**Driverless pallet carrier for conveyor stations**

**Who needs it and why**
- Factories whose pallets travel by forklift between fixed conveyor stations want those trips done without a driver.
- The product is a low transport robot with a powered conveyor on top. It takes a pallet from one station and hands it to the next.

**Load and stations**
- Payload 1500 kg on 1200 x 1000 mm pallets, long side across the travel; load centre up to 1.2 m above the floor.
- Station conveyors lie 480 mm above the floor, or up to 10 mm lower. They can't be altered.
- Pallets may arrive 50 mm off centre. A transfer takes at most 10 s.
- Station sensors look across the bed for a reflector on the carrier's left, 610 mm up.
- Life: 200,000 full-load transfers.

**Travel**
- At least 1.4 m/s laden; stops within 1.5 m.
- Turns round inside a 2.3 m circle.
- Crosses 4 mm floor steps at full load. Dry indoor concrete.
- At most 1650 long, 1600 wide and 750 mm high; own mass at most 550 kg.

**Power**
- 10 hours per charge, 51.2 V nominal.
- Charges itself at existing chargers: two sprung contacts 84 mm apart, 120 mm above the floor, pushing with 100 N in all.

**People**
- ISO 3691-4. Detects people all round; a stop button within arm's reach from every side; its state visible from all sides.
- Two people can push a dead carrier clear.
- Two fitters with a hoist can replace any electrical unit within two hours.

**Business**
- 120 a year.
- Works cost at most €28,000 each; special tooling at most €30,000 in all.

The designer's answer:

**What a crossing pallet does to a short carrier**

I start with the transfer, because it is harder on the machine than driving. While a 1500 kg pallet leaves over the front, its whole weight passes one point near the nose. If that point lies ahead of the front wheels, it pries the carrier's tail up and takes the weight off the wheels that hold it in place. The stations can't be altered, so I can't count on a latch to hold it down.

I put x = 0 at the middle of the base. The front castors swivel at x 585 and trail 30 mm, so they touch the floor at 555. The last roller but one, the crest roller, is at 543, and the nose roller at 665 sits 4 mm lower than the idlers. A pallet therefore rocks over the crest, behind the castors' contact. Its front edge is then 500 mm ahead and may drop 4 × 500 / 122 = 16 mm before the nose takes the load. The stations lie at most 10 mm low, so that holds.

**Turning, and keeping grip**

One steered wheel in front and a fixed rear axle near x -540 would be simple. But the front corner would swing at √(1285² + 690²) = 1460 mm, a 2.9 m circle against the 2.3 m allowed. Two driven wheels on a middle axle turn the carrier about its own centre. The farthest corner is then at √(745² + 690²) = 1015 mm, a circle of 2.03 m.

Six supports on a real floor need some give. Sprung drive wheels are the usual answer. To climb a 4 mm step, the front castors, with about 640 kg on them and a 62.5 mm radius, need 640 × 9.81 × 22 / 58.5 = 2.36 kN of push. At a friction of 0.6 that takes 3.9 kN on the drive wheels, which is most of the empty carrier's weight, so the empty castors would hardly carry. Instead, each drive wheel shares a rocker with a rear castor. The pivot is at x -270, midway between the wheel and the castor's contact, so grip grows with the load. Laden, the drive wheels carry about 680 kg, good for 4.0 kN.

The pallet stops at x -500, so its centre is at 0, 270 mm ahead of the pivots. With the load centre 1.2 m up and the pivots at 150 mm, the front lifts at 9.81 × 270 / 1050 = 2.5 m/s². The drives reach about 1.5.

At 2050 kg gross, 0.3 m/s² and a rolling coefficient of 0.02 take 1020 N, or 51 N m a wheel. A 1 kW servo motor with a 20:1 planetary gearbox gives 57 N m rated and 150 peak. Both wheels together then push 3.0 kN, against the 2.36 that the front castors need at the step. At 3000 rpm the 200 mm wheels run at 1.57 m/s. The wheel's load goes into two opposed 32008 taper roller bearings in a turned carrier, so the gearbox sees only torque. Spring brakes of 6 N m on the motors hold 2.4 kN at the floor.

The rocker is one 15.9 mm plate, laser-cut, with the hub and pivot seats bored in one set-up. At the pivot bore the castor's 3.2 kN × 270 mm gives about 37 MPa. Local peaks over the castor on a step are estimated at 120 MPa against a yield of 235, still to be tested.

**Moving the pallet**

Eleven bare driven rollers would take ten chain loops and twenty sprockets, all to be guarded and oiled. Belts over the rollers need one driven roller. Flat belts hold by tension: a pallet in the hardest stop pulls 1500 × 1.5 = 2250 N, which at a friction of 0.3 and half a turn of wrap needs about 2560 N a run. Toothed belts hold by form, so 1500 N a run in all is enough. I take four T10 belts, meshing with 25-tooth pulleys on the tail roller.

Moving a full pallet takes 294 N of rolling drag plus 300 N for 0.2 m/s², which is 24 N m at the 39.8 mm pitch radius. The 400 W gear motor gives 65 N m and 0.21 m/s. Its brake holds 2.5 × 60 / 0.0398 = 3770 N.

The crest roller must bear a whole pallet. With 14.7 kN spread over the shell and bearings 1.07 m apart, the moment is 2.0 kN m. The 3 mm wall of the ordinary rollers would see 199 MPa, too near the 235 of S235. With a 6.35 mm wall it is 109 MPa, and I use S355. That shell bows, so the crest and nose rollers run on sealed spherical roller bearings. The other nine have sealed ball bearings.

The guide rails stand 1329 mm apart, 65 mm clear of a centred pallet on each side. Photo-eyes report where the pallet is.

**120 a year and €30,000 of tooling**

These two figures decide most processes. The frame is laser-cut S235 plate, mostly 4.76 mm, slotted together by tabs and welded, so it needs little fixturing. The conveyor frame is mostly sawn tube and bent plate in S355, because I estimate local stresses there above the yield of S235. The eight corner covers all differ. Eight injection tools would break the budget, so the covers are vacuum-formed ABS with 3° of draft. The deck and the panels between the covers are aluminium sheet. Motors, castors, bearings, belts, battery and controls are bought. Dry halls let me use powder-coated mild steel.

Safety scanners are among the dearest parts. Two, at opposite corners, see all round through a slot between the upper and lower covers, with the scan plane at 182 mm. The corner lights sit just under that slot.

**Wiring, assembly and repair**

Power runs mostly along the left rail and signals mostly along the right, in rubber-lined clips, with edge guards where the bundles pass the bulkheads. A safety controller opens two contactors in series and a relay that feeds all brakes. A handle in the left side releases both wheel brakes by Bowden cable, without power.

The frame is welded, reamed and coated first. Rockers come in from below, then the electronics on three trays and the battery from above, then the skin. The conveyor is built and run on the bench. It is held by four M12 bolts under the gaps between the belts, where a long key reaches them. For repair it is unbolted, unplugged and lifted off whole, and the deck comes off next.

**Check against the brief**

Size is met: 1458 x 1410 x 660 mm over bumpers, rail plugs, photo-eye screws and reflector posts, within 1650 x 1600 x 750. The mass budget is 420 kg; adding up the pieces gives an estimate of 483. Both are under 550, but it must be weighed. Speed (1.57 m/s against 1.4), turning circle (2.03 m against 2.3) and the load's height (the front lifts at 2.5 m/s², the drives reach 1.5) are met by calculation. The payload isn't shown yet: the crest roller bears it at 109 MPa against 355, but the front castors only while both share it; a load test is to come. The 4 mm step is hardest for the rear castors: with about 660 kg on them they need 2.43 kN, plus 0.26 of rolling drag, which leaves little of the 3.0; to be tested. Braking takes 1.05 m at 2050 kg, which leaves 0.28 s for reaction; to be tested.

The belt top is at 480 mm, and stations 10 mm low are within the 16 found above: met for handing over. A pallet taken from such a low station must climb about 6 mm onto the nose; to be tested. A transfer moves the pallet 1.21 m in 5.8 s, plus 0.5 for starting at 0.2 m/s², against 10 s: met. The 50 mm offset is met with 65. Two reflectors on the left span 566 to 652 mm, round the 610 that the sensors look for, and face across the bed, and the front one, at x 560, stays clear of a pallet at its stop: met. The battery gives the 51.2 V asked for, and the charging contacts lie 84 mm apart and 120 mm up, as the chargers need: both met. The chargers' push of 100 N is far less than even the 760 N of grip estimated below. Ten hours hold if the average stays under 3072 / 10 = 307 W; to be tested. The life of the conveyor's welds is estimated at 240,000 full transfers; to be tested.

Lights show on every side: met. There are stop buttons near every side, but four of the five are only 245 mm up and the fifth 465, where nobody reaches them without stooping: missed. All five must move to posts on the guide rails, at least 600 mm up as ISO 13850 advises and out of the reflectors' line of sight; their reach is then to be tested. Still to be worked out are the posts' places, so that an arm finds a button from every side past a full pallet, and the way of both stop channels from there through the module plug to the safety controller. Scanner coverage and ISO 3691-4 are to be assessed. Pushing a dead laden carrier takes about 400 N plus gear drag; to be tested. So is the two-hour repair, since there is no hatch and even the battery means lifting the conveyor. Neither the €28,000 of works cost nor the €30,000 of tooling is costed: parts and forming moulds must be quoted before release. The tool-free frame, vacuum-formed covers and two scanners serve both.

Some weak spots are still open. With half a pallet on the nose, the drive wheels' grip is estimated at 760 N. Even with the conveyor held to 30 N m, or 754 N, the margin is very thin without a latch, and a carrier that slides away drops the pallet into the gap. From the moment the front edge of a pallet being handed over reaches the nose, the servo drive must therefore hold the torque to 15 N m, a limit still to be programmed: 15 / 0.0398 = 377 N is half the grip and still above the 294 N of drag. A restart in mid-crossing is slower for it, and is to be tested. A station more than 16 mm low would put the whole pallet on the nose, ahead of the castors. The front castors are not equalised, so on a bad floor one may carry the pair's load. With a pallet on the crest roller that is 1500 × 813 / 825 = 1480 kg, plus about 150 of the carrier's own, against the 1100 for which one castor is rated. They need a pivoted beam that shares the load, or castors and pads that can each bear all of it. The conveyor's side frames reach an estimated 255 MPa over the front cross tube, against 355, and need a load test.

I have yet to put the raised stop buttons and the change to the front castors into the model that follows, and I won't release it for building until they are settled.

design.py (build123d, millimetres) builds the pieces and their assembly, and ends with product, the parts list, where each made piece names the folder of its shop programs. Its other words: bodies: what moves as one, the first standing still; joins: how the copies of a body hold; joints: a tree, each at 0 in the pose drawn; stops: copies that meet at the end of a range; couples: gears, screws, belts and cables; rolls: how it runs on the floor; cables: drawn only; order: each copy with the way it comes from, and how far; show: about six seconds of the product at work; along: threaded on before the wire is fixed; carries: the load of its use; yearly: how many are made in a year; spec: the ratings, loads, sizes and flows of such a product; drives: what moves each axis; tools: tool points with their payload. Part 1 of 4:

FILE: design.py
"""Low-profile autonomous carrier with a pallet belt conveyor. x is forward, y left, z up."""

import functools
import math

from build123d import *


# Stock sheet and plate
T2, T3, T35, T5, T6, T10, T13, T16, T19 = 2.28, 3.04, 3.42, 4.76, 6.35, 9.53, 12.7, 15.88, 19.05
TUBE_WALL, RAIL_WALL = 3, 2.3
BEND_R, STRONG_BEND_R = 6, 9  # inside radius in T5 steel: S235 and S355
CLEAR = {3: 3.4, 4: 4.5, 5: 5.5, 6: 6.6, 8: 9, 10: 11, 12: 13.5}  # clearance holes; a hole at a thread's own size is tapped
PITCH = {3: 0.5, 4: 0.7, 5: 0.8, 6: 1, 8: 1.25, 10: 1.5, 12: 1.75}
BUTTON_HOLE = 22.5  # IEC 60947-5-1: 22.3 to 22.7
SIDES = (1, -1)  # left, right
ENDS = (1, -1)  # front, rear
CORNERS = [(end, side) for end in ENDS for side in SIDES]

# Skin of the base
LENGTH, WIDTH, HEIGHT = 1415, 1078, 302
XE, YE = LENGTH / 2, WIDTH / 2
CORNER_R = 130
WAIST_Y, WAIST_RUN = 490, 65
WAIST_X = {1: 225, -1: 305}  # how far the waist reaches to the front and to the rear
SHOULDER_R, HOLLOW_R = 45, 30
SEAM, SEAM_Y = 1, 245
SEAM_X = {end: WAIST_X[end] - 13 for end in ENDS}
DRAFT = 3  # the covers lean in
LEAN = math.tan(math.radians(DRAFT))
UPPER_Z, UPPER_R = 195, 13
LOWER_Z, SLOT_Z, LOWER_R = 88, 170, 8
LIGHT_Z, RAMP_X, RAMP_RUN, RAMP_R = 150, 407, 40, 20
LOWER_EDGE, PANEL_EDGE = (640, 460), 584  # inner edges of the lower covers and panels
TRIM_R = 10
DECK_X, DECK_Y, DECK_CUT = 600, 444, 40
DECK_Z = HEIGHT - T5
SILL_Z = 35
KICK_Z, KICK_TOP, KICK_INSET = 28, 100, 10
BUMPER_Z, BUMPER_H, BUMPER_T = 45, 25, T16  # it stands 6 proud of the covers
DIFFUSER_INSET, DIFFUSER_H, DIFFUSER_TIP, DIFFUSER_NIB, BOND = 3.2, 19, 416, 11, 0.15
SIDE_X = (SEAM_X[1] - SEAM_X[-1]) / 2  # middle of the side panel
SIDE_HALF = (SEAM_X[1] + SEAM_X[-1]) / 2 - SEAM
STRIP_L, STRIP_H, STRIP_Z, STRIP_LIP, STRIP_BACK = 468, 14, 166, 6, 3.24
STOP_X, STOP_Z, CUP_HOLE = 500, 245, 49
RESET_X, SONAR_Y, FITTING_Z = 320, 315, 252
CAMERA_Z, CAMERA_WINDOW, CAMERA_SCREWS = 245, (84, 22), 52
CONTACT_Z, CONTACT_SIZE, CONTACT_Y, CONTACT_SCREWS = 120, (64, 20), 42, 20  # charging contacts
LUG_SCREW, LUG_T, LUG_REACH, LUG_BARREL = -5, 2, 11.5, 16
BLOCK_SIZE, BLOCK_SCREWS = (210, 34), 94
TAPE_INSET, TAPE_ENDS = 20, (256, 456)  # the walls on which the LED tapes face the corner lights

# Service plate, recessed in the left side
SERVICE_X, SERVICE_Z, SERVICE_H, SERVICE_POSTS = (-205, 224), 246, 70, [(x, up * 24) for x in (-105, 214) for up in SIDES]
ISOLATOR_X, INLET_X, POWER_X, RELEASE_X = -165, 84, 124, 166
SERVICE_WINDOW, SERVICE_SLOT = 56, (56, 194)

# Fastening of the skin
RIM_X, RIM_Y = 622, 461
UPPER_SCREWS = [(RIM_X, 290), (590, RIM_Y), (330, RIM_Y)]
END_SCREWS = (-170, 170)
SIDE_SCREWS, SILL_SCREWS = (-200, 0, 200), (-200, 200)
SHELF_X, SHELF_Y, SHELF_START, SHELF_INSET = 672, 504, 386, 22
LOWER_SCREWS, LOWER_POST = [(SHELF_X, 290), (500, SHELF_Y)], (394, SHELF_Y)
PANEL_POSTS = [(SHELF_X, y) for y in END_SCREWS] + [(648, y / 2) for y in END_SCREWS]  # two rows, against the charger's push
DECK_SCREWS = [(end * x, side * y) for end, side in CORNERS for x, y in ((590, 200), (510, 432), (100, 432))]

# Welded frame
FLOOR_Z = SILL_Z + T5
FLOOR_TOP = FLOOR_Z + T5
TOP_Z = DECK_Z - T5  # underside of the top plate
TOP_X, TOP_Y = 640, 468
RAIL_Y, BULKHEAD_X, END_X, END_HALF = 235, 330, 575, 370
WALL_Y, WALL_HALF = 452, 520  # inner face and half length of the side plates
SHELF_TOP = LIGHT_Z - T5
HALVING_Z = 168
TAB, TAB_PLAY = 30, 0.4
RAIL_TABS, BULKHEAD_TABS, WALL_TABS = (-400, -190, 190, 448), (-120, 120), (-240, 240)
MOTOR_GAP, MOTOR_NOTCH_R = 58, 30
RAIL_WINDOW_X, RAIL_WINDOW_Z = (95, 280), (85, 258)
RAIL_BRACE, RAIL_WINDOW_R = (95, 120), 30  # along and up, in the front window's corner: it leads the floor's pull over the motor's notch
FLOOR_WINDOWS = {  # they lighten each half of the floor: from and to along it, from and to across it
    1: [(121, 313, 252, 437), (347, 461, 252, 437), (310, 560, 470, 505)],
    -1: [(597, 672, 15, 205), (400, 560, 470, 505)],
}
BATTERY_WINDOW = (184, 350)  # the battery's tray closes it
BOSS_SPIGOT, BOSS_COLLAR, BOSS_PILOT, BOSS_Z, BOSS_THREAD = 28, 36, 16, 262, 24
MOUNT_X, MOUNT_Y, MOUNT_Z = BULKHEAD_X + (T5 + BOSS_SPIGOT) / 2, 362, 305  # the bosses lie against the bulkheads, under the gaps between the belts
BRIDGE_Z, WHEEL_ARCH = 216, 106
ANTENNA_X, ANTENNA_Z = 400, 245
SPEAKER_Z, SPEAKER_CUT, SPEAKER_PITCH = 215, 61, 53
PASSAGE, PASSAGE_Z, PASSAGE_R = (436, 185), 172.5, 15  # the harness's window in both bulkheads
GUARD_WEB, GUARD_LIP, GUARD_T = 2.5, 3, 1.5  # rubber edge guard round that window
CLIP_X, CLIP_Z = (-310, 75, 310), {1: 257, -1: 167}  # screws of the upper and the lower bundle's clips, in each rail
CLIP_SIZE, CLIP_REACH = {1: 25, -1: 20}, {25: 22, 20: 20}  # loop clips of the left and the right side; from bundle to screw
CLIP_W, CLIP_T, CLIP_LINER = 12, 0.8, 1.5

# Running gear
WHEEL_D, WHEEL_W, WHEEL_Y = 200, 60, 410
AXLE_Z = WHEEL_D / 2
ROCKER_Y, ROCKER_TOP, ROCKER_SWING = 350, 244, 2.09
ROCKER_BACK, ROCKER_CREST = 208, (-420, -345)  # full height over the heel, where the castor bends it most; then down, to pass the bulkhead
HUB_Y = ROCKER_Y + T16 / 2  # the rocker's outer face, from which the hub's sizes count
PIVOT_X, PIVOT_Z = -270, 150
BUFFER_REACH, BUFFER_D, BUFFER_H, BUFFER_STUD = 215, 40, 40, 16
CASTOR_X, CASTOR_Y = {1: 585, -1: -510}, 335  # the front pair touches the floor ahead of the crest roller, and swivels 4 clear of the kick strip
CASTOR_H, CASTOR_D, CASTOR_TRAIL, CASTOR_ROOM, CASTOR_NOTCH, CASTOR_MOUTH = 160, 125, 30, 109, 124, 80
CASTOR_PLATE, CASTOR_HOLES = (114, 159, 8), (86, 133)
PAD_L, PAD_W, PAD_TOP = 120, 164, CASTOR_H + T13
PIN_D, PIN_L, PIN_OUT = 25, 132, 11
SLEEVE_D, SLEEVE_L, SLEEVE_BORE, SLEEVE_FLANGE, SLEEVE_PCD = 44, 96, 28, 80, 64
BUSH_L, BUSH_FLANGE, BUSH_WALL = 21.5, 35, 1.5
CHEEK_GAP = SLEEVE_L / 2 + BUSH_WALL + 0.5  # from the rocker's middle to each cheek
KEEPER_IN, KEEPER_X, KEEPER_SCREWS, KEEPER_R = 8, 23, 20, 0.762
CARRIER_D, CARRIER_FLANGE, CARRIER_PCD = 88, 132, 112
CARRIER_BACK, CARRIER_NOSE = -34, 56
GEAR_PILOT, GEAR_PCD, GEAR_CLOCK, GEAR_SHAFT, GEAR_RATIO = 80, 100, 22.5, 20, 20
KEY_W, KEY_TOP = 6, 12.8  # DIN 6885
TAPER_BORE, TAPER_OD, TAPER_T, TAPER_CUP = 40, 68, 19, 14.5  # 32008
CUP_SEAT, CONE_SEAT = TAPER_OD - 0.03, TAPER_BORE + 0.02
CUP_BACKS = (6, 26)
SEAL_D, SEAL_OD, SEAL_W, SEAL_AT = 50, 72, 8, 47
AXLE_END, AXLE_THREAD_END, AXLE_FLANGE, AXLE_FACE, AXLE_PILOT, KEYWAY_END = -25, -10, 100, 70, 50, 10
WHEEL_PCD, WHEEL_WEB = 78, 10
LEVER_PIVOT, LEVER_L, RELEASE_STROKE = (-24, -48, -268), 56, 14  # the brakes' hand release
RELEASE_TAIL, RELEASE_WIRES = -25 - RELEASE_STROKE, 3.5

# Electrics
SCAN_Z, SCANNER_X, SCANNER_Y, SCANNER_PLANE, SCANNER_HOLES = 182, 602, 462, 50.5, 50
SCANNER_BASE = SCAN_Z + SCANNER_PLANE
JACK_GAP, JACK_SCREWS = 2, (SCANNER_HOLES, 74)  # four set screws push and four screws pull, to level the scan plane
HANGER_X, HANGER_W, HANGER_SCREWS = 556, 94, [(536, 426), (536, 456)]
BATTERY_X, BATTERY_SIZE, HANDLE_X, HANDLE_SIZE = -182, (220, 360, 215), 70, (136, 32)
STRAP_W, STRAP_SCREWS = 60, [(x, side * 200) for side in SIDES for x in (-16, 16)]
TRAY_SIZE, TRAY_SCREWS = (200, 390), (176, 368)
TRAY_X = {"Power tray": -448, "Drive tray": 188, "Control tray": 448}
TRAY_TOP = FLOOR_TOP + T6
EAR, EAR_T = 12, 3
UNITS = {  # length, width, height, sockets, tray, places on it
    "Converter": (160, 98, 38, 3, "Power tray", [(0, 118)]),
    "Contactor": (60, 56, 62, 3, "Power tray", [(-48, 25), (48, 25), (48, -50)]),
    "Brake relay": (60, 45, 62, 3, "Power tray", [(-48, -50)]),
    "Main fuse": (120, 36, 34, 2, "Power tray", [(0, -132)]),
    "Servo drive": (150, 80, 48, 10, "Drive tray", [(0, 135), (0, -135), (0, 48)]),
    "Bus block": (140, 36, 32, 6, "Drive tray", [(0, -18)]),
    "Inertial sensor": (36, 36, 22, 1, "Drive tray", [(-64, -66)]),
    "Terminal strip": (96, 36, 36, 6, "Drive tray", [(32, -66)]),
    "Computer": (170, 120, 55, 12, "Control tray", [(0, 112)]),
    "Safety controller": (68, 132, 80, 18, "Control tray", [(-48, -115)]),
    "Router": (68, 100, 30, 6, "Control tray", [(48, -115)]),
}
ISOLATOR_D, ISOLATOR_DEPTH, ISOLATOR_SCREWS = 52, 48, (56, 56)
SOCKET_X = -515  # the module's plug, where a hand reaches it from behind
PCB_T, STANDOFF_H = 1.6, 10
LIGHT_BOARD, LIGHT_BOARD_HOLES = (140, 90), (130, 80)
LIGHT_PLUGS = {"supply": (-52, -37), "bus": (-52, 37), "front left": (46, 37), "front right": (46, -37), "rear left": (16, 37), "rear right": (16, -37), "left": (-14, 37), "right": (-14, -37)}
LED_BOARD, LED_BOARD_HOLES, LED_PLUG_X = (460, 24), (-160, -64, 200), 222
LED_CABLE_X = SIDE_X + LED_BOARD[0] / 2 + 14

# Conveyor
RUNNER, RUNNER_X, RUNNER_Y = (101.6, 38.1), (-490, 570), 390
RUNNER_WALL = T5  # it hands the load on to the bolt sleeves
BOLT_SLEEVE, BOLT_SLEEVE_HOLE, BOLT_SEAT = 31.75, 32, 12  # the runners' bolt sleeves
CROSS, CROSS_WALL, CROSS_X, CROSS_MITRE = 44.45, T5, (-465, 440), 60
CROSS_W = {-1: CROSS, 1: 2 * CROSS}  # the front tube bears the whole of a pallet that crosses the crest roller
CROSS_Z = MOUNT_Z + RUNNER[1]
FRAME_Z, FRAME_TOP, FRAME_Y, FRAME_NOSE, NOSE_R = CROSS_Z + CROSS, 478, 558, 700, 38
FRAME_IN = FRAME_Y - T5
FLANGE_W, FLANGE_X, FLANGE_TOP = 25, (-515, 655), 472
FLANGE_OUT, COVER_SCREWS = 19, (-540, -180, 180, 540)  # the upper flange turns outward, so that the rollers drop in; a pallet passes 5 above its cover
NIP_SCREWS = (-480, -160, 160, 480)  # bars on the cross tubes close the nip with the returning belts
NIP_BARS = {-1: (0,), 1: (-CROSS / 2, CROSS / 2)}  # two lie side by side on the front tube
BEAM, BEAM_X, BEAM_Z, BEAM_EAR = (76.2, 25.4), -525, 484, 5  # the pallet's stop, ahead of the console
FENDER, FENDER_WALL = 25, 5
PALLET_STOP, PALLET_L = BEAM_X + FENDER, 1000
CONSOLE_X, SLOPE_X, SLOPE_Z, CONSOLE_LIP, CONSOLE_EDGE = -685, -648, 451, 23, -564
CONSOLE_STOP_Y, CONSOLE_SWITCH_Y, CONSOLE_BLANK_Y = -168, (-82, -6), -305
CONSOLE_CABLES = [(SLOPE_X + 15, 70), (SLOPE_X + 15, 250)]
GROMMET_HOLE = 13
OIL_PORT = (-604, 458)
BELT_PITCH, BELT_TEETH, BELT_TOOTH, CORD_DEPTH = 10, 265, (5.3, 3.5, 2.5), 0.92  # T10 to DIN 7721: a tooth's root, tip and height
BELT_T, RIB_PITCH, GROOVE = 3.5, 25, (4, 1)  # back and cover
PULLEY_TEETH, PULLEY_GAP = 25, (6.6, 4.2, 2.6)  # T10 to DIN 7721: a gap's mouth, floor and depth
PULLEY_R = PULLEY_TEETH * BELT_PITCH / math.tau - CORD_DEPTH
ROLLERS, ROLLER_PITCH, TAIL_X, ROLLER_Z = 11, 120, -537, 438
ROLLER_D, ROLLER_HALF, CAP_LIP, CAP_L = 69.85, 524, 3, 25
ROLLER_SLIP = 70  # bore of the pulleys and rings, which are slid on and bonded
TAIL, CREST, NOSE = 0, ROLLERS - 2, ROLLERS - 1
NOSE_DROP = 4  # a crossing pallet rocks over the crest roller, behind the front castors, and only its end comes down on the nose
NOSE_WRAP_R = ROLLER_D / 2 + BELT_TOOTH[2]
NOSE_X = TAIL_X + (BELT_TEETH * BELT_PITCH - math.pi * (PULLEY_R + NOSE_WRAP_R + 2 * CORD_DEPTH)) / 2
IDLER_Z = ROLLER_Z + PULLEY_R - NOSE_WRAP_R  # the idlers carry the belts by the tips of their teeth
NOSE_Z = IDLER_Z - NOSE_DROP
ROLLER_X = [TAIL_X + k * ROLLER_PITCH for k in range(NOSE)] + [NOSE_X]
ROLLER_ZS = [ROLLER_Z] + [IDLER_Z] * CREST + [NOSE_Z]
BALL_BORE, BALL_OD, BALL_W = 19.05, 41.275, 11.11  # R12 on bright bar of 3/4 inch
BALL_SEAT = BALL_OD - 0.01
HEAVY_WALL, HEAVY_NECK, HEAVY_NOSE, HEAVY_SPACER = T6, 62, 20, (31.75, 4.5)  # crest and nose roller: each bears a whole pallet
SPHERICAL_BORE, SPHERICAL_OD, SPHERICAL_W = 25, 52, 23  # 22205, sealed: it follows the bow of shell and axle
AXLE_TAP, AXLE_CHAMFER, SPACER_D, SPACER_L = 19, 1, 25.4, 8
SHIM_T = 1  # chosen at assembly, to the welded frame's true width
AXLE_HALF = FRAME_IN - SHIM_T
BELT_TOP = ROLLER_Z + PULLEY_R + BELT_T
LANE_GAP = 11
LANES = {"Wide belt": (LANE_GAP / 2, MOUNT_Y - LANE_GAP / 2), "Narrow belt": (MOUNT_Y + LANE_GAP / 2, 521.5)}
RING_D, RING_W, RING_FLARE, RING_Y = {TAIL: 82, NOSE: 79}, 7, (2, 0.8), (-MOUNT_Y, 0, MOUNT_Y)  # flanges of each lane, 2 above the roots of the belts' teeth
PULLEY_SPANS = {"Wide pulley": (RING_W / 2, MOUNT_Y - RING_W / 2), "Narrow pulley": (MOUNT_Y + RING_W / 2, ROLLER_HALF)}
CHAIN_PITCH, CHAIN_ROLLER, CHAIN_LINKS, TEETH, TOOTH_W, TOOTH_OD = 12.7, 8.51, 30, 15, 7.2, 66.2  # ISO 606 08B-1
SPROCKET_NECK, TOOTH_RELIEF = 46, (1.6, CHAIN_PITCH / 2)  # ISO 606: the neck clears the chain's plates, and the sides of the tips lead them in
JOINER, JOINER_PIN = 23, 2  # the connecting link lies in the lower run; its pins are longer, for the spring clip
CHAIN_Y, CHAIN_C = -540, (CHAIN_LINKS - TEETH) / 2 * CHAIN_PITCH
MOTOR_Z, BELT_RATIO = 433, 60
MOTOR_X = TAIL_X - math.sqrt(CHAIN_C**2 - (ROLLER_Z - MOTOR_Z) ** 2)
MOTOR_STANDOFF, MOTOR_PILOT, MOTOR_PCD, MOTOR_CLOCK = 40, 50, 70, 55
MOTOR_Y = MOTOR_STANDOFF + T10 - FRAME_IN
MOTOR_POSTS, MOTOR_SLIDE, GUARD_SCREW = [(42, 4), (42, -13), (-34, -32)], (-4, 1), 5  # from the motor's axis
LIP_SCREWS = [(CONSOLE_X + 14, y) for y in (-200, 160, 520)]  # the guard's screws
FLANGE_SCREW = (FLANGE_X[0] + 13, FRAME_Y - FLANGE_W + 7)
GUARD_CABLES = [(-632, -212), (-600, 182)]
LUG_X, TAKE_UP_H, TAKE_UP_OUT, TAKE_UP_SLIDE = 621, 36, 9.5, (-12, 14)
GUIDE, GUIDE_Y, GUIDE_TOP, GUIDE_X = (25.4, 63.5), 690, 560, (-650, 742)
GUIDE_Z = GUIDE_TOP - GUIDE[1] / 2
GUIDE_START = GUIDE_X[0] + GUIDE[0]
GUIDE_CABLE_X = -606
STRUT_X, STRUT_GAP, FOOT_SIZE, FOOT_Z, FOOT_SCREWS = 345, 40, (60, 52), 432, 28
SHACKLE = (606, 429, 13)  # the module is lifted by the struts
EYE_X = {1: (35, 670), -1: (-380, -78, 192, 570)}
EYE_SIZE, EYE_SCREWS, EYE_WINDOW = (48, 24, 13), 18, (50, 24)
EYE_LENS, EYE_CABLE, EYE_GLAND = 5, -8, 6
EYE_HOLES = ((-EYE_SCREWS, CLEAR[4]), (EYE_SCREWS, CLEAR[4]), (EYE_LENS, 11), (EYE_CABLE, 7))  # screws, beam and cable
UPRIGHT_X, UPRIGHT_SIZE, UPRIGHT_LAP, REFLECTOR_AT = (10, 560), (54, 117), 17, 15
HUB_BOX, HUB_BOX_AT = (180, 30, 22, 12), (-600, 160)  # under the console's top

BASE = (Align.CENTER, Align.CENTER, Align.MIN)
HANG = (Align.CENTER, Align.CENTER, Align.MAX)


def at(point, z=(0, 0, 1), x=None):
    """The place of a piece whose z axis points along z."""
    z = Vector(z).normalized()
    return Plane(point, x_dir=x or ((0, 1, 0) if abs(z.X) > 0.5 else (1, 0, 0)), z_dir=z).location


def grid(size):
    return [(i * size[0] / 2, k * size[1] / 2) for i, k in CORNERS]


def circle(pcd, count, start=0):
    turns = [math.radians(start + 360 * k / count) for k in range(count)]
    return [(pcd / 2 * math.cos(t), pcd / 2 * math.sin(t)) for t in turns]


def holes(points, d):
    with Locations(*points):
        Circle(d / 2, mode=Mode.SUBTRACT)


def window(x0, x1, y0, y1, r=15):
    with Locations(((x0 + x1) / 2, (y0 + y1) / 2)):
        if r:
            RectangleRounded(abs(x1 - x0), abs(y1 - y0), r, mode=Mode.SUBTRACT)
        else:
            Rectangle(abs(x1 - x0), abs(y1 - y0), mode=Mode.SUBTRACT)


def block(x0, x1, y0, y1, z0, z1, mode=Mode.ADD):
    with Locations(((x0 + x1) / 2, (y0 + y1) / 2, (z0 + z1) / 2)):
        Box(abs(x1 - x0), abs(y1 - y0), abs(z1 - z0), mode=mode)


def disc(d, z0, z1, mode=Mode.ADD):
    with Locations((0, 0, (z0 + z1) / 2)):
        Cylinder(d / 2, abs(z1 - z0), mode=mode)


def drill(places, d, depth=8):
    """Holes that go depth each way from the face on which they are placed."""
    with Locations(*places):
        Cylinder(d / 2, 2 * depth, mode=Mode.SUBTRACT)


def countersink(places, m):
    """Seats for ISO 10642 heads."""
    with Locations(*places):
        CounterSinkHole(CLEAR[m] / 2, 1.12 * m, depth=8, counter_sink_angle=90)


def lathe(profile):
    """Revolves (diameter, z) points about z."""
    with BuildSketch(Plane.XZ) as section:
        Polygon(*[(d / 2, z) for d, z in profile], align=None)
    revolve(section.sketch, axis=Axis.Z)


def round_off(sketch, point, radius):
    fillet(sketch.vertices().sort_by_distance((*point, 0))[0], radius)


def strip(points, t, radius):
    """Section of a bent strip: the points follow one face, and the metal lies to their left. radius is the inside one, or one for each bend."""
    line = [Vector(p) for p in points]
    ways = [(b - a).normalized() for a, b in zip(line, line[1:])]
    left = [Vector(-w.Y, w.X) for w in ways]
    other = [p + (a + b) * (t / (1 + a.dot(b))) for p, a, b in zip(line, left[:1] + left, left + left[-1:])]
    radii = radius if isinstance(radius, list) else [radius] * (len(line) - 2)
    with BuildSketch() as section:
        Polygon(*line, *other[::-1], align=None)
        for k, r in enumerate(radii, 1):
            outer, inner = (line[k], other[k]) if ways[k - 1].cross(ways[k]).Z > 0 else (other[k], line[k])
            round_off(section, (outer.X, outer.Y), r + t)
            round_off(section, (inner.X, inner.Y), r)
    return section.sketch


def tube(w, h, wall):
    with BuildSketch() as section:
        RectangleRounded(w, h, 2 * wall)
        RectangleRounded(w - 2 * wall, h - 2 * wall, wall, mode=Mode.SUBTRACT)
    return section.sketch


# ---- Skin


def flank(end, inset):
    """The plan's corners on the left side, from the waist out to one end."""
    shift = inset * math.tan(math.atan2(YE - WAIST_Y, WAIST_RUN) / 2)
    return [(end * (WAIST_X[end] + shift), WAIST_Y - inset), (end * (WAIST_X[end] + WAIST_RUN + shift), YE - inset), (end * (XE - inset), YE - inset)]


def plan(inset):
    with BuildSketch() as outline:
        left = flank(1, inset)[::-1] + flank(-1, inset)
        Polygon(*left, *[(x, -y) for x, y in left[::-1]], align=None)
        for end, side in CORNERS:
            for (x, y), r in zip(flank(end, inset), (HOLLOW_R + inset, SHOULDER_R - inset, CORNER_R - inset)):
                round_off(outline, (x, side * y), r)
    return outline.sketch


def ramps(inset):
    """Seen from the side, all that lies above the lower covers: they step down under the corner lights."""
    shift = inset * math.tan(math.atan2(SLOT_Z - LIGHT_Z, RAMP_RUN) / 2)
    crest, foot = (RAMP_X - shift, SLOT_Z - inset), (RAMP_X + RAMP_RUN - shift, LIGHT_Z - inset)
    with BuildSketch() as air:
        front = [crest, foot, (LENGTH, foot[1]), (LENGTH, HEIGHT)]
        Polygon(*front, *[(-x, z) for x, z in front[::-1]], align=None)
        for end in ENDS:
            round_off(air, (end * crest[0], crest[1]), RAMP_R - inset)
            round_off(air, (end * foot[0], foot[1]), RAMP_R + inset)
    return air.sketch


@functools.cache
def upper_skin(inset=0, below=0):
    with BuildPart() as skin:
        extrude(Plane.XY.offset(UPPER_Z - below) * plan(inset - below * LEAN), HEIGHT - inset - UPPER_Z + below, taper=DRAFT)
        fillet(skin.edges().group_by(Axis.Z)[-1], UPPER_R - inset)
    return skin.part


@functools.cache
def lower_skin(inset=0, below=0):
    with BuildPart() as skin:
        extrude(Plane.XY.offset(LOWER_Z - below) * plan(inset - below * LEAN), SLOT_Z + 5 - LOWER_Z + below, taper=DRAFT)
        extrude(Plane.XZ * ramps(inset), WIDTH, both=True, mode=Mode.SUBTRACT)
        crown = [edge for face in skin.faces() if face.bounding_box().min.Z > LIGHT_Z - inset - 1 for edge in face.edges()]
        fillet([edge for edge in crown if crown.count(edge) == 1], LOWER_R - inset)
    return skin.part


def on_side(x, side, z):
    """A place on the upper covers' flank, with z pointing out of it."""
    return at((x, side * (YE - (z - UPPER_Z) * LEAN), z), (0, side, LEAN))


def on_end(end, y, z, rim=UPPER_Z):
    return at((end * (XE - (z - rim) * LEAN), y, z), (end, 0, LEAN))


def deck_outline(grow=0):
    with BuildSketch() as outline:
        Rectangle(2 * (DECK_X + grow), 2 * (DECK_Y + grow))
        chamfer(outline.vertices(), DECK_CUT)
        fillet(outline.vertices(), TRIM_R + grow)
    return outline.sketch


def quarter(end, side):
    block(end * (SEAM_X[end]), end * LENGTH, side * (SEAM_Y + SEAM), side * WIDTH, 0, 2 * HEIGHT, Mode.INTERSECT)


def upper_cover(end, side):
    with BuildPart() as cover:
        add(upper_skin())
        quarter(end, side)
        add(upper_skin(T5, 10), mode=Mode.SUBTRACT)
        extrude(Plane.XY.offset(HEIGHT) * deck_outline(2), 2 * T5, both=True, mode=Mode.SUBTRACT)
        drill([on_side(end * STOP_X, side, STOP_Z)], CUP_HOLE)
        drill([on_end(end, side * SONAR_Y, FITTING_Z)] + [on_side(RESET_X, side, FITTING_Z)] * (end > 0), BUTTON_HOLE)
        countersink([(end * x, side * y, HEIGHT) for x, y in UPPER_SCREWS], 5)
    return cover.part


def lower_cover(end, side):
    with BuildPart() as cover:
        add(lower_skin())
        quarter(end, side)
        add(lower_skin(T5, 10), mode=Mode.SUBTRACT)
        with BuildSketch(Plane.XY.offset(LOWER_Z)):
            RectangleRounded(2 * LOWER_EDGE[0], 2 * LOWER_EDGE[1], TRIM_R)
        extrude(amount=HEIGHT, mode=Mode.SUBTRACT)
        drill([(end * x, side * y, LIGHT_Z) for x, y in LOWER_SCREWS] + [(end * LOWER_POST[0], side * LOWER_POST[1], SLOT_Z)], CLEAR[5])
    return cover.part


def make_upper_front_left():
    return upper_cover(1, 1)


def make_upper_front_right():
    return upper_cover(1, -1)


def make_upper_rear_left():
    return upper_cover(-1, 1)


def make_upper_rear_right():
    return upper_cover(-1, -1)


def make_lower_front_left():
    return lower_cover(1, 1)


def make_lower_front_right():
    return lower_cover(1, -1)


def make_lower_rear_left():
    return lower_cover(-1, 1)


def make_lower_rear_right():
    return lower_cover(-1, -1)


def make_upper_rear_panel():
    with BuildPart() as panel:
        section = strip([(XE, UPPER_Z), (XE - (HEIGHT - UPPER_Z) * LEAN, HEIGHT), (DECK_X + 2, HEIGHT)], T5, UPPER_R - T5)
        extrude(Plane.XZ * section, SEAM_Y - SEAM, both=True)
        countersink([(RIM_X, y, HEIGHT) for y in END_SCREWS], 5)
    return panel.part


def make_upper_front_panel():
    with BuildPart() as panel:
        add(make_upper_rear_panel())
        with BuildSketch(on_end(1, 0, CAMERA_Z)):
            RectangleRounded(*CAMERA_WINDOW, 8)
        extrude(amount=2 * T5, both=True, mode=Mode.SUBTRACT)
        countersink([on_end(1, side * CAMERA_SCREWS, CAMERA_Z) for side in SIDES], 5)
    return panel.part


def make_lower_rear_panel():
    with BuildPart() as panel:
        section = strip([(XE, LOWER_Z), (XE - (SLOT_Z - LOWER_Z) * LEAN, SLOT_Z), (PANEL_EDGE, SLOT_Z)], T5, BEND_R)
        extrude(Plane.XZ * section, SEAM_Y - SEAM, both=True)
        drill([(x, y, SLOT_Z) for x, y in PANEL_POSTS], CLEAR[5])
    return panel.part


def make_lower_front_panel():
    with BuildPart() as panel:
        add(make_lower_rear_panel())
        with BuildSketch(on_end(1, 0, CONTACT_Z, LOWER_Z)):
            RectangleRounded(2 * CONTACT_Y + CONTACT_SIZE[0] + 8, CONTACT_SIZE[1] + 8, 5)
        extrude(amount=2 * T5, both=True, mode=Mode.SUBTRACT)
        countersink([on_end(1, side * BLOCK_SCREWS, CONTACT_Z, LOWER_Z) for side in SIDES], 5)
    return panel.part


def make_side_panel():
    with BuildPart() as panel:
        top = WAIST_Y - (HEIGHT - UPPER_Z) * LEAN
        section = strip([(DECK_Y + 4, SILL_Z), (WAIST_Y, SILL_Z), (WAIST_Y, UPPER_Z), (top, HEIGHT), (DECK_Y + 2, HEIGHT)], T5, UPPER_R - T5)
        extrude(Plane.YZ * section, SIDE_HALF, both=True)
        with BuildSketch(at((0, WAIST_Y, STRIP_Z), (0, 1, 0))):
            SlotOverall(STRIP_L, STRIP_H)
        extrude(amount=2 * T5, both=True, mode=Mode.SUBTRACT)
        countersink([(x, RIM_Y, HEIGHT) for x in SIDE_SCREWS], 5)
        countersink([at((x, RIM_Y, SILL_Z), (0, 0, -1)) for x in SILL_SCREWS], 5)
    return panel.part


def make_service_panel():
    with BuildPart() as panel:
        add(make_side_panel())
        with BuildSketch(at((-SIDE_X, WAIST_Y - (SERVICE_Z - UPPER_Z) * LEAN, SERVICE_Z), (0, 1, LEAN))):
            with Locations((ISOLATOR_X, 0)):
                Circle(SERVICE_WINDOW / 2)
            with Locations((sum(SERVICE_SLOT) / 2, 0)):
                SlotOverall(SERVICE_SLOT[1] - SERVICE_SLOT[0], SERVICE_WINDOW)
        extrude(amount=2 * T5, both=True, mode=Mode.SUBTRACT)
    return panel.part


def make_service_plate():
    with BuildPart() as plate:
        with BuildSketch():
            with Locations((sum(SERVICE_X) / 2, 0)):
                RectangleRounded(SERVICE_X[1] - SERVICE_X[0], SERVICE_H, 6)
            with Locations((ISOLATOR_X, 0)):
                Circle(ISOLATOR_D / 2 + 0.5, mode=Mode.SUBTRACT)
                holes(grid(ISOLATOR_SCREWS), 4)
            holes([(x, 0) for x in (INLET_X, POWER_X, RELEASE_X)], BUTTON_HOLE)
        extrude(amount=-T35)
        countersink(SERVICE_POSTS, 5)
    return plate.part


def make_deck():
    with BuildPart() as deck:
        with BuildSketch():
            add(deck_outline())
            holes(grid((2 * MOUNT_X, 2 * MOUNT_Y)), BOSS_COLLAR + 10)
            holes([(SOCKET_X, 0)], 25.5)
        extrude(amount=T5)
        countersink([(x, y, T5) for x, y in DECK_SCREWS], 5)
    return deck.part


def end_band(end, inset, t, z0, z1):
    """A strip that runs round one end of the base, from seam to seam; built at the front."""
    left = [(SEAM_X[end], WAIST_Y - inset), *[(abs(x), y) for x, y in flank(end, inset)]]
    radii = [HOLLOW_R + inset, SHOULDER_R - inset - t, CORNER_R - inset - t]
    with BuildPart() as band:
        extrude(Plane.XY.offset(z0) * strip([(x, -y) for x, y in left] + left[::-1], t, radii + radii[::-1]), z1 - z0, dir=(0, 0, 1))
    return band.part


def make_front_kick_strip():
    return end_band(1, KICK_INSET, T35, KICK_Z, KICK_TOP)


def make_rear_kick_strip():
    return end_band(-1, KICK_INSET, T35, KICK_Z, KICK_TOP)


def make_front_bumper():
    return end_band(1, KICK_INSET - BUMPER_T, BUMPER_T, BUMPER_Z, BUMPER_Z + BUMPER_H)


def make_rear_bumper():
    return end_band(-1, KICK_INSET - BUMPER_T, BUMPER_T, BUMPER_Z, BUMPER_Z + BUMPER_H)


def corner_band(inset, t, start, stop):
    return strip([(XE - inset, start), (XE - inset, YE - inset), (stop, YE - inset)], t, CORNER_R - inset - t)


def make_left_diffuser():
    start = SEAM_Y + SEAM
    with BuildPart() as diffuser:
        extrude(Plane.XY.offset(LIGHT_Z) * corner_band(DIFFUSER_INSET, T13, start, DIFFUSER_TIP), DIFFUSER_H, dir=(0, 0, 1))
        extrude(Plane.XZ * ramps(-BOND), WIDTH, both=True, mode=Mode.INTERSECT)
        with BuildSketch(Plane.YZ):
            Polygon((start, LIGHT_Z), (start + 2 * DIFFUSER_NIB, LIGHT_Z), (start, LIGHT_Z + DIFFUSER_NIB), align=None)
        extrude(amount=LENGTH, mode=Mode.SUBTRACT)
    return diffuser.part


def make_right_diffuser():
    with BuildPart() as diffuser:
        add(mirror(make_left_diffuser(), Plane.XZ, mode=Mode.PRIVATE))
    return diffuser.part


def make_light_carrier():
    with BuildPart() as carrier:
        extrude(corner_band(TAPE_INSET, T5, *TAPE_ENDS), DIFFUSER_H / 2, dir=(0, 0, 1), both=True)
    return carrier.part


def make_side_diffuser():
    with BuildPart() as diffuser:
        with BuildSketch():
            SlotOverall(STRIP_L + 2 * STRIP_LIP, STRIP_H + 2 * STRIP_LIP)
        extrude(amount=-STRIP_BACK)
        with BuildSketch():
            SlotOverall(STRIP_L - 1.6, STRIP_H - 0.8)
        extrude(amount=T5)
    return diffuser.part


CUP_FLOOR = -21  # the head stands out far enough to be twisted free
CUP_OUTSIDE = [(45, CUP_FLOOR - 3), (46, CUP_FLOOR - 2.5), (46, -15), (48, -14), (48, -3), (46, -3), (46, 0), (60, 0), (60, 1.5), (58, 2.5)]
CUP_INSIDE = [(45, 2.5), (43, 1.5), (43, CUP_FLOOR), (BUTTON_HOLE, CUP_FLOOR), (BUTTON_HOLE, CUP_FLOOR - 3)]


def make_stop_cup():
    with BuildPart() as cup:
        lathe(CUP_OUTSIDE + CUP_INSIDE)  # thread M48 x 1.5
    return cup.part


# ---- Welded frame


def tabbed(half, tabs):
    """Outline of an upright plate, with tabs that enter the floor and the top plate."""
    with Locations((0, FLOOR_TOP)):
        Rectangle(2 * half, TOP_Z - FLOOR_TOP, align=(Align.CENTER, Align.MIN))
    with Locations(*[(u, FLOOR_Z + 0.5) for u in tabs]):
        Rectangle(TAB, DECK_Z - FLOOR_Z - 1, align=(Align.CENTER, Align.MIN))


def tab_slots():
    for side in SIDES:
        with Locations(*[(x, side * RAIL_Y) for x in RAIL_TABS]):
            Rectangle(TAB + 2 * TAB_PLAY, T5 + TAB_PLAY, mode=Mode.SUBTRACT)
        with Locations(*[(x, side * (WALL_Y + T35 / 2)) for x in WALL_TABS]):
            Rectangle(TAB + 2 * TAB_PLAY, T5, mode=Mode.SUBTRACT)
        with Locations(*[(side * x, y) for x in (BULKHEAD_X, END_X + T5 / 2) for y in BULKHEAD_TABS]):
            Rectangle(T5 + TAB_PLAY, TAB + 2 * TAB_PLAY, mode=Mode.SUBTRACT)


def half_floor(end):
    """The wheels and their motors lie in the gap between the two halves."""
    with BuildPart() as floor:
        with BuildSketch():
            add(plan(KICK_INSET + T35))
            window(end * MOTOR_GAP, -end * LENGTH, -WIDTH, WIDTH, 0)
            for side in SIDES:
                window(0, end * WHEEL_ARCH, side * 250, side * WIDTH)
                if end < 0:
                    window(0, CASTOR_X[end], side * 295, side * 405)
                else:
                    window(CASTOR_X[end], LENGTH, side * CASTOR_Y - CASTOR_MOUTH / 2, side * CASTOR_Y + CASTOR_MOUTH / 2, 0)
                for x0, x1, y0, y1 in FLOOR_WINDOWS[end]:
                    window(end * x0, end * x1, side * y0, side * y1)
            with Locations((BATTERY_X, 0)):
                RectangleRounded(*BATTERY_WINDOW, 15, mode=Mode.SUBTRACT)
            holes([(CASTOR_X[end], side * CASTOR_Y) for side in SIDES], 2 * CASTOR_ROOM)
            for x in TRAY_X.values():  # the trays close these, and give off their heat through them
                window(x - 84, x + 84, -170, 170)
                holes([(x + u, v) for u, v in grid(TRAY_SCREWS)], 5)
            holes([(BATTERY_X + x, y) for x, y in STRAP_SCREWS], 5)
            holes([(SIDE_X + x, side * RIM_Y) for x in SILL_SCREWS for side in SIDES], 5)
            tab_slots()
        extrude(amount=T5)
    return floor.part


def make_front_floor():
    return half_floor(1)


def make_rear_floor():
    return half_floor(-1)


def make_top_plate():
    with BuildPart() as plate:
        with BuildSketch():
            RectangleRounded(2 * TOP_X, 2 * TOP_Y, 20)
            for x0, x1 in ((-556, -344), (-310, -62), (78, 310), (344, 556)):
                window(x0, x1, -218, 218, 10)
            for side in SIDES:
                for x0, x1 in ((-450, -385), (-220, -90), (-20, 295), (395, 510)):
                    window(x0, x1, side * 260, side * 412)
            holes(grid((2 * MOUNT_X, 2 * MOUNT_Y)), BOSS_SPIGOT + 0.3)
            holes(DECK_SCREWS + [(end * x, side * y) for end, side in CORNERS for x, y in UPPER_SCREWS], 5)
            holes([(end * RIM_X, y) for end in ENDS for y in END_SCREWS] + [(SIDE_X + x, side * RIM_Y) for x in SIDE_SCREWS for side in SIDES], 5)
            tab_slots()
        extrude(amount=T5)
        countersink([(end * x, end * y, T5) for end in ENDS for x, y in HANGER_SCREWS], 5)
    return plate.part


def make_rail():
    (x0, x1), (z0, z1) = RAIL_WINDOW_X, RAIL_WINDOW_Z
    with BuildPart() as rail:
        with BuildSketch():
            tabbed(END_X, RAIL_TABS)
            window(-MOTOR_GAP + 2, MOTOR_GAP - 2, 0, 162, MOTOR_NOTCH_R)
            window(PIVOT_X + 25, -x0, z0, z1, RAIL_WINDOW_R)
            with BuildSketch(mode=Mode.SUBTRACT) as braced:
                Polygon((x0 + RAIL_BRACE[0], z0), (x1, z0), (x1, z1), (x0, z1), (x0, z0 + RAIL_BRACE[1]), align=None)
                fillet(braced.vertices(), RAIL_WINDOW_R)
            for end in ENDS:
                window(end * 365, end * 545, 198, 272)
                window(CASTOR_X[end] - end * 68, end * LENGTH, 0, CASTOR_NOTCH)  # the castors swivel under the rail's ends
                window(end * BULKHEAD_X - (T5 + TAB_PLAY) / 2, end * BULKHEAD_X + (T5 + TAB_PLAY) / 2, HALVING_Z, HEIGHT, 0)
            holes([(x, z) for x in CLIP_X for z in CLIP_Z.values()], 5)
        extrude(amount=T5 / 2, both=True)
    return rail.part


def bulkhead(rockers):
    with BuildPart() as plate:
        with BuildSketch():
            tabbed(WALL_Y, BULKHEAD_TABS)
            with Locations((0, PASSAGE_Z)):
                RectangleRounded(*PASSAGE, PASSAGE_R, mode=Mode.SUBTRACT)
            for side in SIDES:
                window(side * RAIL_Y - (T5 + TAB_PLAY) / 2, side * RAIL_Y + (T5 + TAB_PLAY) / 2, 0, HALVING_Z, 0)
                if rockers:
                    window(side * (ROCKER_Y - 16), side * (ROCKER_Y + 16), 0, 226, 10)
                else:
                    window(side * 275, side * 415, 85, 190)
        extrude(amount=T5 / 2, both=True)
    return plate.part


def make_front_bulkhead():
    return bulkhead(False)


def make_rear_bulkhead():
    return bulkhead(True)


def make_end_bulkhead():
    with BuildPart() as plate:
        with BuildSketch():
            tabbed(END_HALF, BULKHEAD_TABS)
            window(-95, 95, 85, 140)
            for side in SIDES:
                window(side * 95, side * 205, 148, 265)
                window(side * (CASTOR_Y - CASTOR_ROOM - 2), side * WIDTH, 0, CASTOR_NOTCH)
                window(side * (RAIL_Y + T5 / 2), side * WIDTH, 0, PAD_TOP, 0)  # at the front it stands on the castors' pads
                holes([(side * SONAR_Y, FITTING_Z)], 24)
            holes([(0, SPEAKER_Z)], SPEAKER_CUT)
            holes([(u, SPEAKER_Z + v) for u, v in grid((SPEAKER_PITCH, SPEAKER_PITCH))], 3)
        extrude(amount=T5)
    return plate.part


def make_side_plate():
    with BuildPart() as plate:
        with BuildSketch():
            tabbed(WALL_HALF, WALL_TABS)
            holes([(0, AXLE_Z)], 2 * WHEEL_ARCH)  # the wheel is changed through this
            window(-WHEEL_ARCH, WHEEL_ARCH, 0, AXLE_Z, 0)
            window(INLET_X - 22, RELEASE_X + 24, SERVICE_Z - 22, SERVICE_Z + 22)
            holes([(ISOLATOR_X, SERVICE_Z)], ISOLATOR_D + 6)
            holes([(x, SERVICE_Z + z) for x, z in SERVICE_POSTS], 5)
            window(135, 285, 70, 142)
            window(PIVOT_X - 16, PIVOT_X + 47, PIVOT_Z - 34, PIVOT_Z + 34, 10)  # for the pivot pin and its keeper
            for end in ENDS:
                window(end * 440, end * 505, 205, 272)
            holes([(LED_CABLE_X, STRIP_Z)], GROMMET_HOLE)
            holes([(end * ANTENNA_X, ANTENNA_Z) for end in ENDS], 12.5)
            holes([(SIDE_X + x, STRIP_Z) for x in LED_BOARD_HOLES], 3)
        extrude(amount=T35 / 2, both=True)
    return plate.part


def make_shelf():
    with BuildPart() as shelf:
        with BuildSketch():
            RectangleRounded(LENGTH - 2 * SHELF_INSET, WIDTH - 2 * SHELF_INSET, CORNER_R - SHELF_INSET)
            window(-LENGTH, SHELF_START, -WIDTH, WIDTH, 0)
            window(0, END_X + T5, -WALL_Y - T35, WALL_Y + T35, 10)
            for side in SIDES:
                window(0, CASTOR_X[1] + PAD_L / 2 + 3, side * (RAIL_Y + T5 / 2), side * (CASTOR_Y + PAD_W / 2 + 4), 10)
            holes([(x, side * y) for x, y in (*LOWER_SCREWS, LOWER_POST) for side in SIDES] + PANEL_POSTS, 5)
        extrude(amount=-T5)
    return shelf.part


def make_pivot_cheek():
    back, rise, notch = T5 / 2 - BULKHEAD_X - PIVOT_X, TOP_Z - PIVOT_Z, (T5 + TAB_PLAY) / 2
    with BuildPart() as cheek:
        with BuildSketch() as outline:
            Polygon((40, -38), (40, 10), (24, rise), (back, rise), (back, -38), align=None)
            round_off(outline, (40, -38), 30)
            window(-notch, notch, BRIDGE_Z - PIVOT_Z, HEIGHT, 0)
            holes([(0, 0)], PIN_D)
            holes([(KEEPER_X, side * KEEPER_SCREWS) for side in SIDES], 6)
        extrude(amount=T10 / 2, both=True)
    return cheek.part


BRIDGE_Y = (RAIL_Y + T5 / 2, WALL_Y)


def make_pivot_bridge():
    with BuildPart() as bridge:  # hands the load of both cheeks on to rail and side plate
        with BuildSketch():
            Rectangle(BRIDGE_Y[1] - BRIDGE_Y[0], TOP_Z - BRIDGE_Z, align=(Align.CENTER, Align.MIN))
        extrude(amount=T5 / 2, both=True)
    return bridge.part


def make_castor_pad():
    inner, outer, bulkhead, wall = RAIL_Y + T5 / 2 - CASTOR_Y, WALL_Y - CASTOR_Y, END_X + T5 - CASTOR_X[1], WALL_HALF - CASTOR_X[1]
    with BuildPart() as plate:  # it reaches from rail to side plate, and passes the scanner's window
        with BuildSketch() as outline:
            Polygon((wall - 40, inner), (bulkhead, inner), (bulkhead, -PAD_W / 2), (PAD_L / 2, -PAD_W / 2), (PAD_L / 2, PAD_W / 2), (wall + 30, PAD_W / 2), (wall, outer), (wall - 40, outer), align=None)
            fillet(outline.vertices(), 4)
            holes(grid(CASTOR_HOLES), 12)
        extrude(amount=T13 / 2, both=True)
    return plate.part

BOSS_OUTSIDE = [(BOSS_SPIGOT - 2, BOSS_Z), (BOSS_SPIGOT, BOSS_Z + 1), (BOSS_SPIGOT, DECK_Z), (BOSS_COLLAR, DECK_Z), (BOSS_COLLAR, MOUNT_Z), (BOSS_PILOT, MOUNT_Z), (BOSS_PILOT, MOUNT_Z + 2), (BOSS_PILOT - 1, MOUNT_Z + 2.5)]
BOSS_HOLE = 10.3


def make_module_boss():
    with BuildPart() as boss:
        top = BOSS_OUTSIDE[-1][1]
        bore = [(12, top), (12, top - BOSS_THREAD), (BOSS_HOLE, top - BOSS_THREAD), (BOSS_HOLE, BOSS_Z)]
        lathe([(d, z - MOUNT_Z) for d, z in BOSS_OUTSIDE + bore])
    return boss.part


# ---- Rockers and drive wheels


def make_rocker():
    horn, tail, heel = BUFFER_D / 2 + 5, CASTOR_X[-1] - PAD_L / 2 + 12, CASTOR_X[-1] + PAD_L / 2 + 20
    rear, front = PIVOT_X - BUFFER_REACH, PIVOT_X + BUFFER_REACH
    with BuildPart() as rocker:
        with BuildSketch() as outline:
            corners = [(72, 135), (front + horn, ROCKER_TOP), (front - horn, ROCKER_TOP), (-130, ROCKER_BACK), (ROCKER_CREST[1], ROCKER_BACK), (ROCKER_CREST[0], ROCKER_TOP), (rear - horn, ROCKER_TOP),
                       (rear - horn - 16, 192), (tail, 192), (tail, PAD_TOP), (heel, PAD_TOP), (-370, 104), (-160, 104), (-40, 28), (72, 28)]
            Polygon(*corners, align=None)
            for corner, r in zip(corners, (70, 5, 5, 40, 60, 20, 5, 10, 10, 0, 40, 20, 60, 60, 68)):
                if r:
                    round_off(outline, corner, r)
            with Locations((0, AXLE_Z)):
                Circle(CARRIER_D / 2, mode=Mode.SUBTRACT)
                holes(circle(CARRIER_PCD, 4, 45), CLEAR[10])
            with Locations((PIVOT_X, PIVOT_Z)):
                Circle(SLEEVE_D / 2, mode=Mode.SUBTRACT)
                holes(circle(SLEEVE_PCD, 4, 45), 6)
        extrude(amount=T16 / 2, both=True)
        drill([at((x, ROCKER_TOP, 0), (0, 1, 0)) for x in (rear, front)], 8, BUFFER_STUD + 7)
    return rocker.part


def make_rocker_pad():
    with BuildPart() as plate:
        with BuildSketch():
            RectangleRounded(PAD_L, PAD_W, 4)
            holes(grid(CASTOR_HOLES), 12)
        extrude(amount=T13)
    return plate.part


SLEEVE_OUTSIDE = [(SLEEVE_D - 2, SLEEVE_L / 2), (SLEEVE_D - 0.04, SLEEVE_L / 2 - 1), (SLEEVE_D - 0.04, -T16 / 2), (SLEEVE_FLANGE, -T16 / 2),
                  (SLEEVE_FLANGE, -T16 / 2 - 10), (SLEEVE_D, -T16 / 2 - 10), (SLEEVE_D, 1 - SLEEVE_L / 2), (SLEEVE_D - 2, -SLEEVE_L / 2)]
SLEEVE_INSIDE = [(SLEEVE_BORE + 2, -SLEEVE_L / 2), (SLEEVE_BORE, 1 - SLEEVE_L / 2), (SLEEVE_BORE, SLEEVE_L / 2 - 1), (SLEEVE_BORE + 2, SLEEVE_L / 2)]


def make_pivot_sleeve():
    with BuildPart() as sleeve:
        lathe(SLEEVE_OUTSIDE + SLEEVE_INSIDE)
        drill([(x, y, -T16 / 2) for x, y in circle(SLEEVE_PCD, 4, 45)], CLEAR[6], 11)
    return sleeve.part


PIN_OUTSIDE = [(PIN_D - 2, PIN_OUT), (PIN_D - 0.04, PIN_OUT - 1), (PIN_D - 0.04, PIN_OUT - PIN_L + 1.5), (PIN_D - 2, PIN_OUT - PIN_L)]
KEEPER_SLOT = T5 + 0.24


def make_pivot_pin():
    with BuildPart() as pin:
        lathe(PIN_OUTSIDE + [(0, PIN_OUT - PIN_L), (0, PIN_OUT)])
        with BuildSketch(Plane.XZ):
            with Locations((KEEPER_IN, 0)):
                RectangleRounded(PIN_D, KEEPER_SLOT, KEEPER_R, align=(Align.MIN, Align.MIN))
        extrude(amount=PIN_D, both=True, mode=Mode.SUBTRACT)
    return pin.part


def make_keeper():
    with BuildPart() as keeper:
        with BuildSketch():
            RectangleRounded(2 * (KEEPER_X - KEEPER_IN - 0.8), 2 * KEEPER_SCREWS + 22, 4)
            holes([(0, side * KEEPER_SCREWS) for side in SIDES], CLEAR[6])
        extrude(amount=T5)
    return keeper.part


CARRIER_OUTSIDE = [(CARRIER_D - 2, CARRIER_NOSE), (CARRIER_D - 0.04, CARRIER_NOSE - 1), (CARRIER_D - 0.04, -T16), (CARRIER_FLANGE - 1, -T16), (CARRIER_FLANGE, -T16 - 0.5),
                   (CARRIER_FLANGE, CARRIER_BACK + 0.5), (CARRIER_FLANGE - 1, CARRIER_BACK)]
CARRIER_GEAR_SIDE = [(GEAR_PILOT + 1, CARRIER_BACK), (GEAR_PILOT, CARRIER_BACK + 0.5), (GEAR_PILOT, -30), (72, -30), (72, -11), (CUP_SEAT, -9), (CUP_SEAT, CUP_BACKS[0]), (62, CUP_BACKS[0])]
CARRIER_WHEEL_SIDE = [(SEAL_OD + 1, CARRIER_NOSE), (SEAL_OD, CARRIER_NOSE - 1), (SEAL_OD, SEAL_AT), (TAPER_OD + 1, SEAL_AT), (CUP_SEAT, SEAL_AT - 1), (CUP_SEAT, CUP_BACKS[1]), (62, CUP_BACKS[1])]


def make_hub_carrier():
    with BuildPart() as carrier:
        lathe(CARRIER_OUTSIDE + CARRIER_GEAR_SIDE + CARRIER_WHEEL_SIDE[::-1])
        drill([(x, y, CARRIER_BACK) for x, y in circle(CARRIER_PCD, 4, 45)], 10, 19)
        drill([(x, y, CARRIER_BACK) for x, y in circle(GEAR_PCD, 4, GEAR_CLOCK)], 6, 19)
    return carrier.part


AXLE_SHOULDER, AXLE_NOSE = CUP_BACKS[1] + TAPER_T, AXLE_FACE + 6
AXLE_SHANK = [(TAPER_BORE - 2.4, AXLE_END), (TAPER_BORE, AXLE_END + 1.2), (TAPER_BORE, AXLE_THREAD_END), (CONE_SEAT, AXLE_THREAD_END + 1), (CONE_SEAT, AXLE_SHOULDER), (SEAL_D - 1.5, AXLE_SHOULDER), (SEAL_D, AXLE_SHOULDER + 2),
              (SEAL_D, CARRIER_NOSE + 1), (SEAL_D + 2, CARRIER_NOSE + 2), (AXLE_FLANGE - 1, CARRIER_NOSE + 2), (AXLE_FLANGE, CARRIER_NOSE + 2.5)]
AXLE_HEAD = [(AXLE_PILOT - 2, AXLE_NOSE), (AXLE_PILOT - 0.04, AXLE_NOSE - 1), (AXLE_PILOT - 0.04, AXLE_FACE), (AXLE_FLANGE - 1, AXLE_FACE), (AXLE_FLANGE, AXLE_FACE - 0.5)]
AXLE_RELIEF = 27


def make_wheel_axle():
    with BuildPart() as axle:
        bore = [(AXLE_RELIEF, AXLE_NOSE), (AXLE_RELIEF, KEYWAY_END), (GEAR_SHAFT, KEYWAY_END), (GEAR_SHAFT, AXLE_END + 1), (GEAR_SHAFT + 2, AXLE_END)]
        lathe(AXLE_SHANK + AXLE_HEAD[::-1] + bore)  # thread M40 x 1.5 for the KM8 nut
        block(0, KEY_TOP, -KEY_W / 2, KEY_W / 2, AXLE_END, KEYWAY_END, Mode.SUBTRACT)
        drill([(x, y, AXLE_FACE) for x, y in circle(WHEEL_PCD, 6)], 8, 13)
    return axle.part


def make_wheel_centre():
    inner, outer = WHEEL_Y - HUB_Y - WHEEL_W / 2, WHEEL_Y - HUB_Y + WHEEL_W / 2
    with BuildPart() as centre:
        lathe([(156, inner), (170, inner), (170, outer), (150, outer), (146, AXLE_FACE + WHEEL_WEB), (0, AXLE_FACE + WHEEL_WEB), (0, AXLE_NOSE + 1),
               (AXLE_PILOT, AXLE_NOSE + 1), (AXLE_PILOT, AXLE_FACE + 1), (AXLE_PILOT + 2, AXLE_FACE), (140, AXLE_FACE), (152, AXLE_FACE - 8)])
        drill([(x, y, AXLE_FACE) for x, y in circle(WHEEL_PCD, 6)], CLEAR[8], 11)
    return centre.part


def make_wheel_tread():
    with BuildPart() as tread:
        with Locations((0, 0, WHEEL_Y - HUB_Y)):
            Cylinder(WHEEL_D / 2, WHEEL_W)
            fillet(tread.edges().filter_by(GeomType.CIRCLE), 5)
            Cylinder(85, WHEEL_W, mode=Mode.SUBTRACT)
    return tread.part


def make_taper_cup():
    with BuildPart() as cup:
        lathe([(56.5, 0), (TAPER_OD - 2, 0), (TAPER_OD, 1), (TAPER_OD, TAPER_CUP), (63.6, TAPER_CUP)])
    return cup.part


def make_taper_cone():
    with BuildPart() as cone:  # ring, rollers and cage as one
        lathe([(TAPER_BORE, 0), (46, 0), (46, 2), (57.4, 2), (63.75, 15), (60, 16.5), (53, 16.5), (53, TAPER_T), (TAPER_BORE + 2, TAPER_T), (TAPER_BORE, TAPER_T - 1)])
    return cone.part


def make_shaft_seal():
    with BuildPart() as seal:
        lathe([(SEAL_OD - 1.5, 0), (SEAL_OD, 0.8), (SEAL_OD, SEAL_W), (54, SEAL_W), (53, 5.5), (SEAL_D, 2.2), (53.6, 0.4), (56, 1.5), (55, 5.8), (66, 5.8), (66, 0)])
    return seal.part


def make_axle_nut():
    with BuildPart() as nut:
        lathe([(TAPER_BORE, 0), (50, 0), (58, 2), (58, 9), (TAPER_BORE, 9)])
        with PolarLocations(29, 4):
            Box(5, 6, 20, mode=Mode.SUBTRACT)
    return nut.part


KEY_L = 32


def key_outline(plane):
    with BuildSketch(plane) as outline:
        SlotOverall(KEY_L, KEY_W, rotation=90)
    return outline.sketch


def make_key():
    with BuildPart() as key:
        extrude(key_outline(Plane.YZ.offset(GEAR_SHAFT / 2 - 3.5)), KEY_W)
    return key.part


def keyed_shaft(z0, z1, key_at):
    lathe([(0, z0), (GEAR_SHAFT - 0.03, z0), (GEAR_SHAFT - 0.03, z1 - 0.8), (GEAR_SHAFT - 1.6, z1), (0, z1)])
    extrude(key_outline(Plane.YZ.offset(GEAR_SHAFT / 2 - 3.5).shift_origin((GEAR_SHAFT / 2 - 3.5, 0, key_at))), KEY_W, mode=Mode.SUBTRACT)


def motor_block(size, corner, z0, z1):
    with BuildSketch(Plane.XY.offset(z0)) as outline:
        Rectangle(size, size)
        chamfer(outline.vertices(), corner)
    extrude(outline.sketch, z1 - z0)


GEAR_BACK, MOTOR_BACK, BRAKE_BACK, ENCODER_BACK, DRIVE_KEY_AT = -140, -250, -292, -318, -9
POWER_SOCKET, ENCODER_SOCKETS = (0, -58, -228), [(x, -44, -305) for x in (4, -11)]  # one encoder channel for the drive, one for the safety controller
LEVER_EYE = Vector(LEVER_PIVOT) - (0, LEVER_L, 0)


def make_gear_housing():
    with BuildPart() as housing:
        lathe([(0, -30.5), (GEAR_PILOT - 0.04, -30.5), (GEAR_PILOT - 0.04, CARRIER_BACK), (115, CARRIER_BACK), (115, CARRIER_BACK - 10), (80, CARRIER_BACK - 10), (80, -115), (0, -115)])
        motor_block(80, 8, GEAR_BACK, -115)
        disc(40, -30, -48, Mode.SUBTRACT)
        disc(64, -48, -112, Mode.SUBTRACT)
        disc(32, -112, GEAR_BACK, Mode.SUBTRACT)
        drill([(x, y, CARRIER_BACK) for x, y in circle(GEAR_PCD, 4, GEAR_CLOCK)], CLEAR[6], 11)
    return housing.part


def make_planet_carrier():
    with BuildPart() as carrier:
        keyed_shaft(-31, 9, DRIVE_KEY_AT)
        disc(39.9, -31, -49)
        for z in (-48.1, -78, -107.9):  # cheeks of the two stages
            disc(58, z, z - 4)
        with Locations(*circle(39, 3)):
            disc(24, -52, -108)
        disc(14.6, -84, -113, Mode.SUBTRACT)
    return carrier.part


def make_motor_housing():
    with BuildPart() as housing:
        motor_block(80, 8, MOTOR_BACK, GEAR_BACK)
        disc(74, MOTOR_BACK + 10, GEAR_BACK - 10, Mode.SUBTRACT)
        disc(19.1, MOTOR_BACK, GEAR_BACK, Mode.SUBTRACT)
        with Locations(at(POWER_SOCKET, (0, 1, 0))):
            Cylinder(12, 19, align=BASE)
    return housing.part


def make_stator():
    with BuildPart() as stator:
        lathe([(46, -162), (50, -162), (50, -153), (68, -153), (68, -162), (74, -162), (74, -228), (68, -228), (68, -237), (50, -237), (50, -228), (46, -228)])
    return stator.part
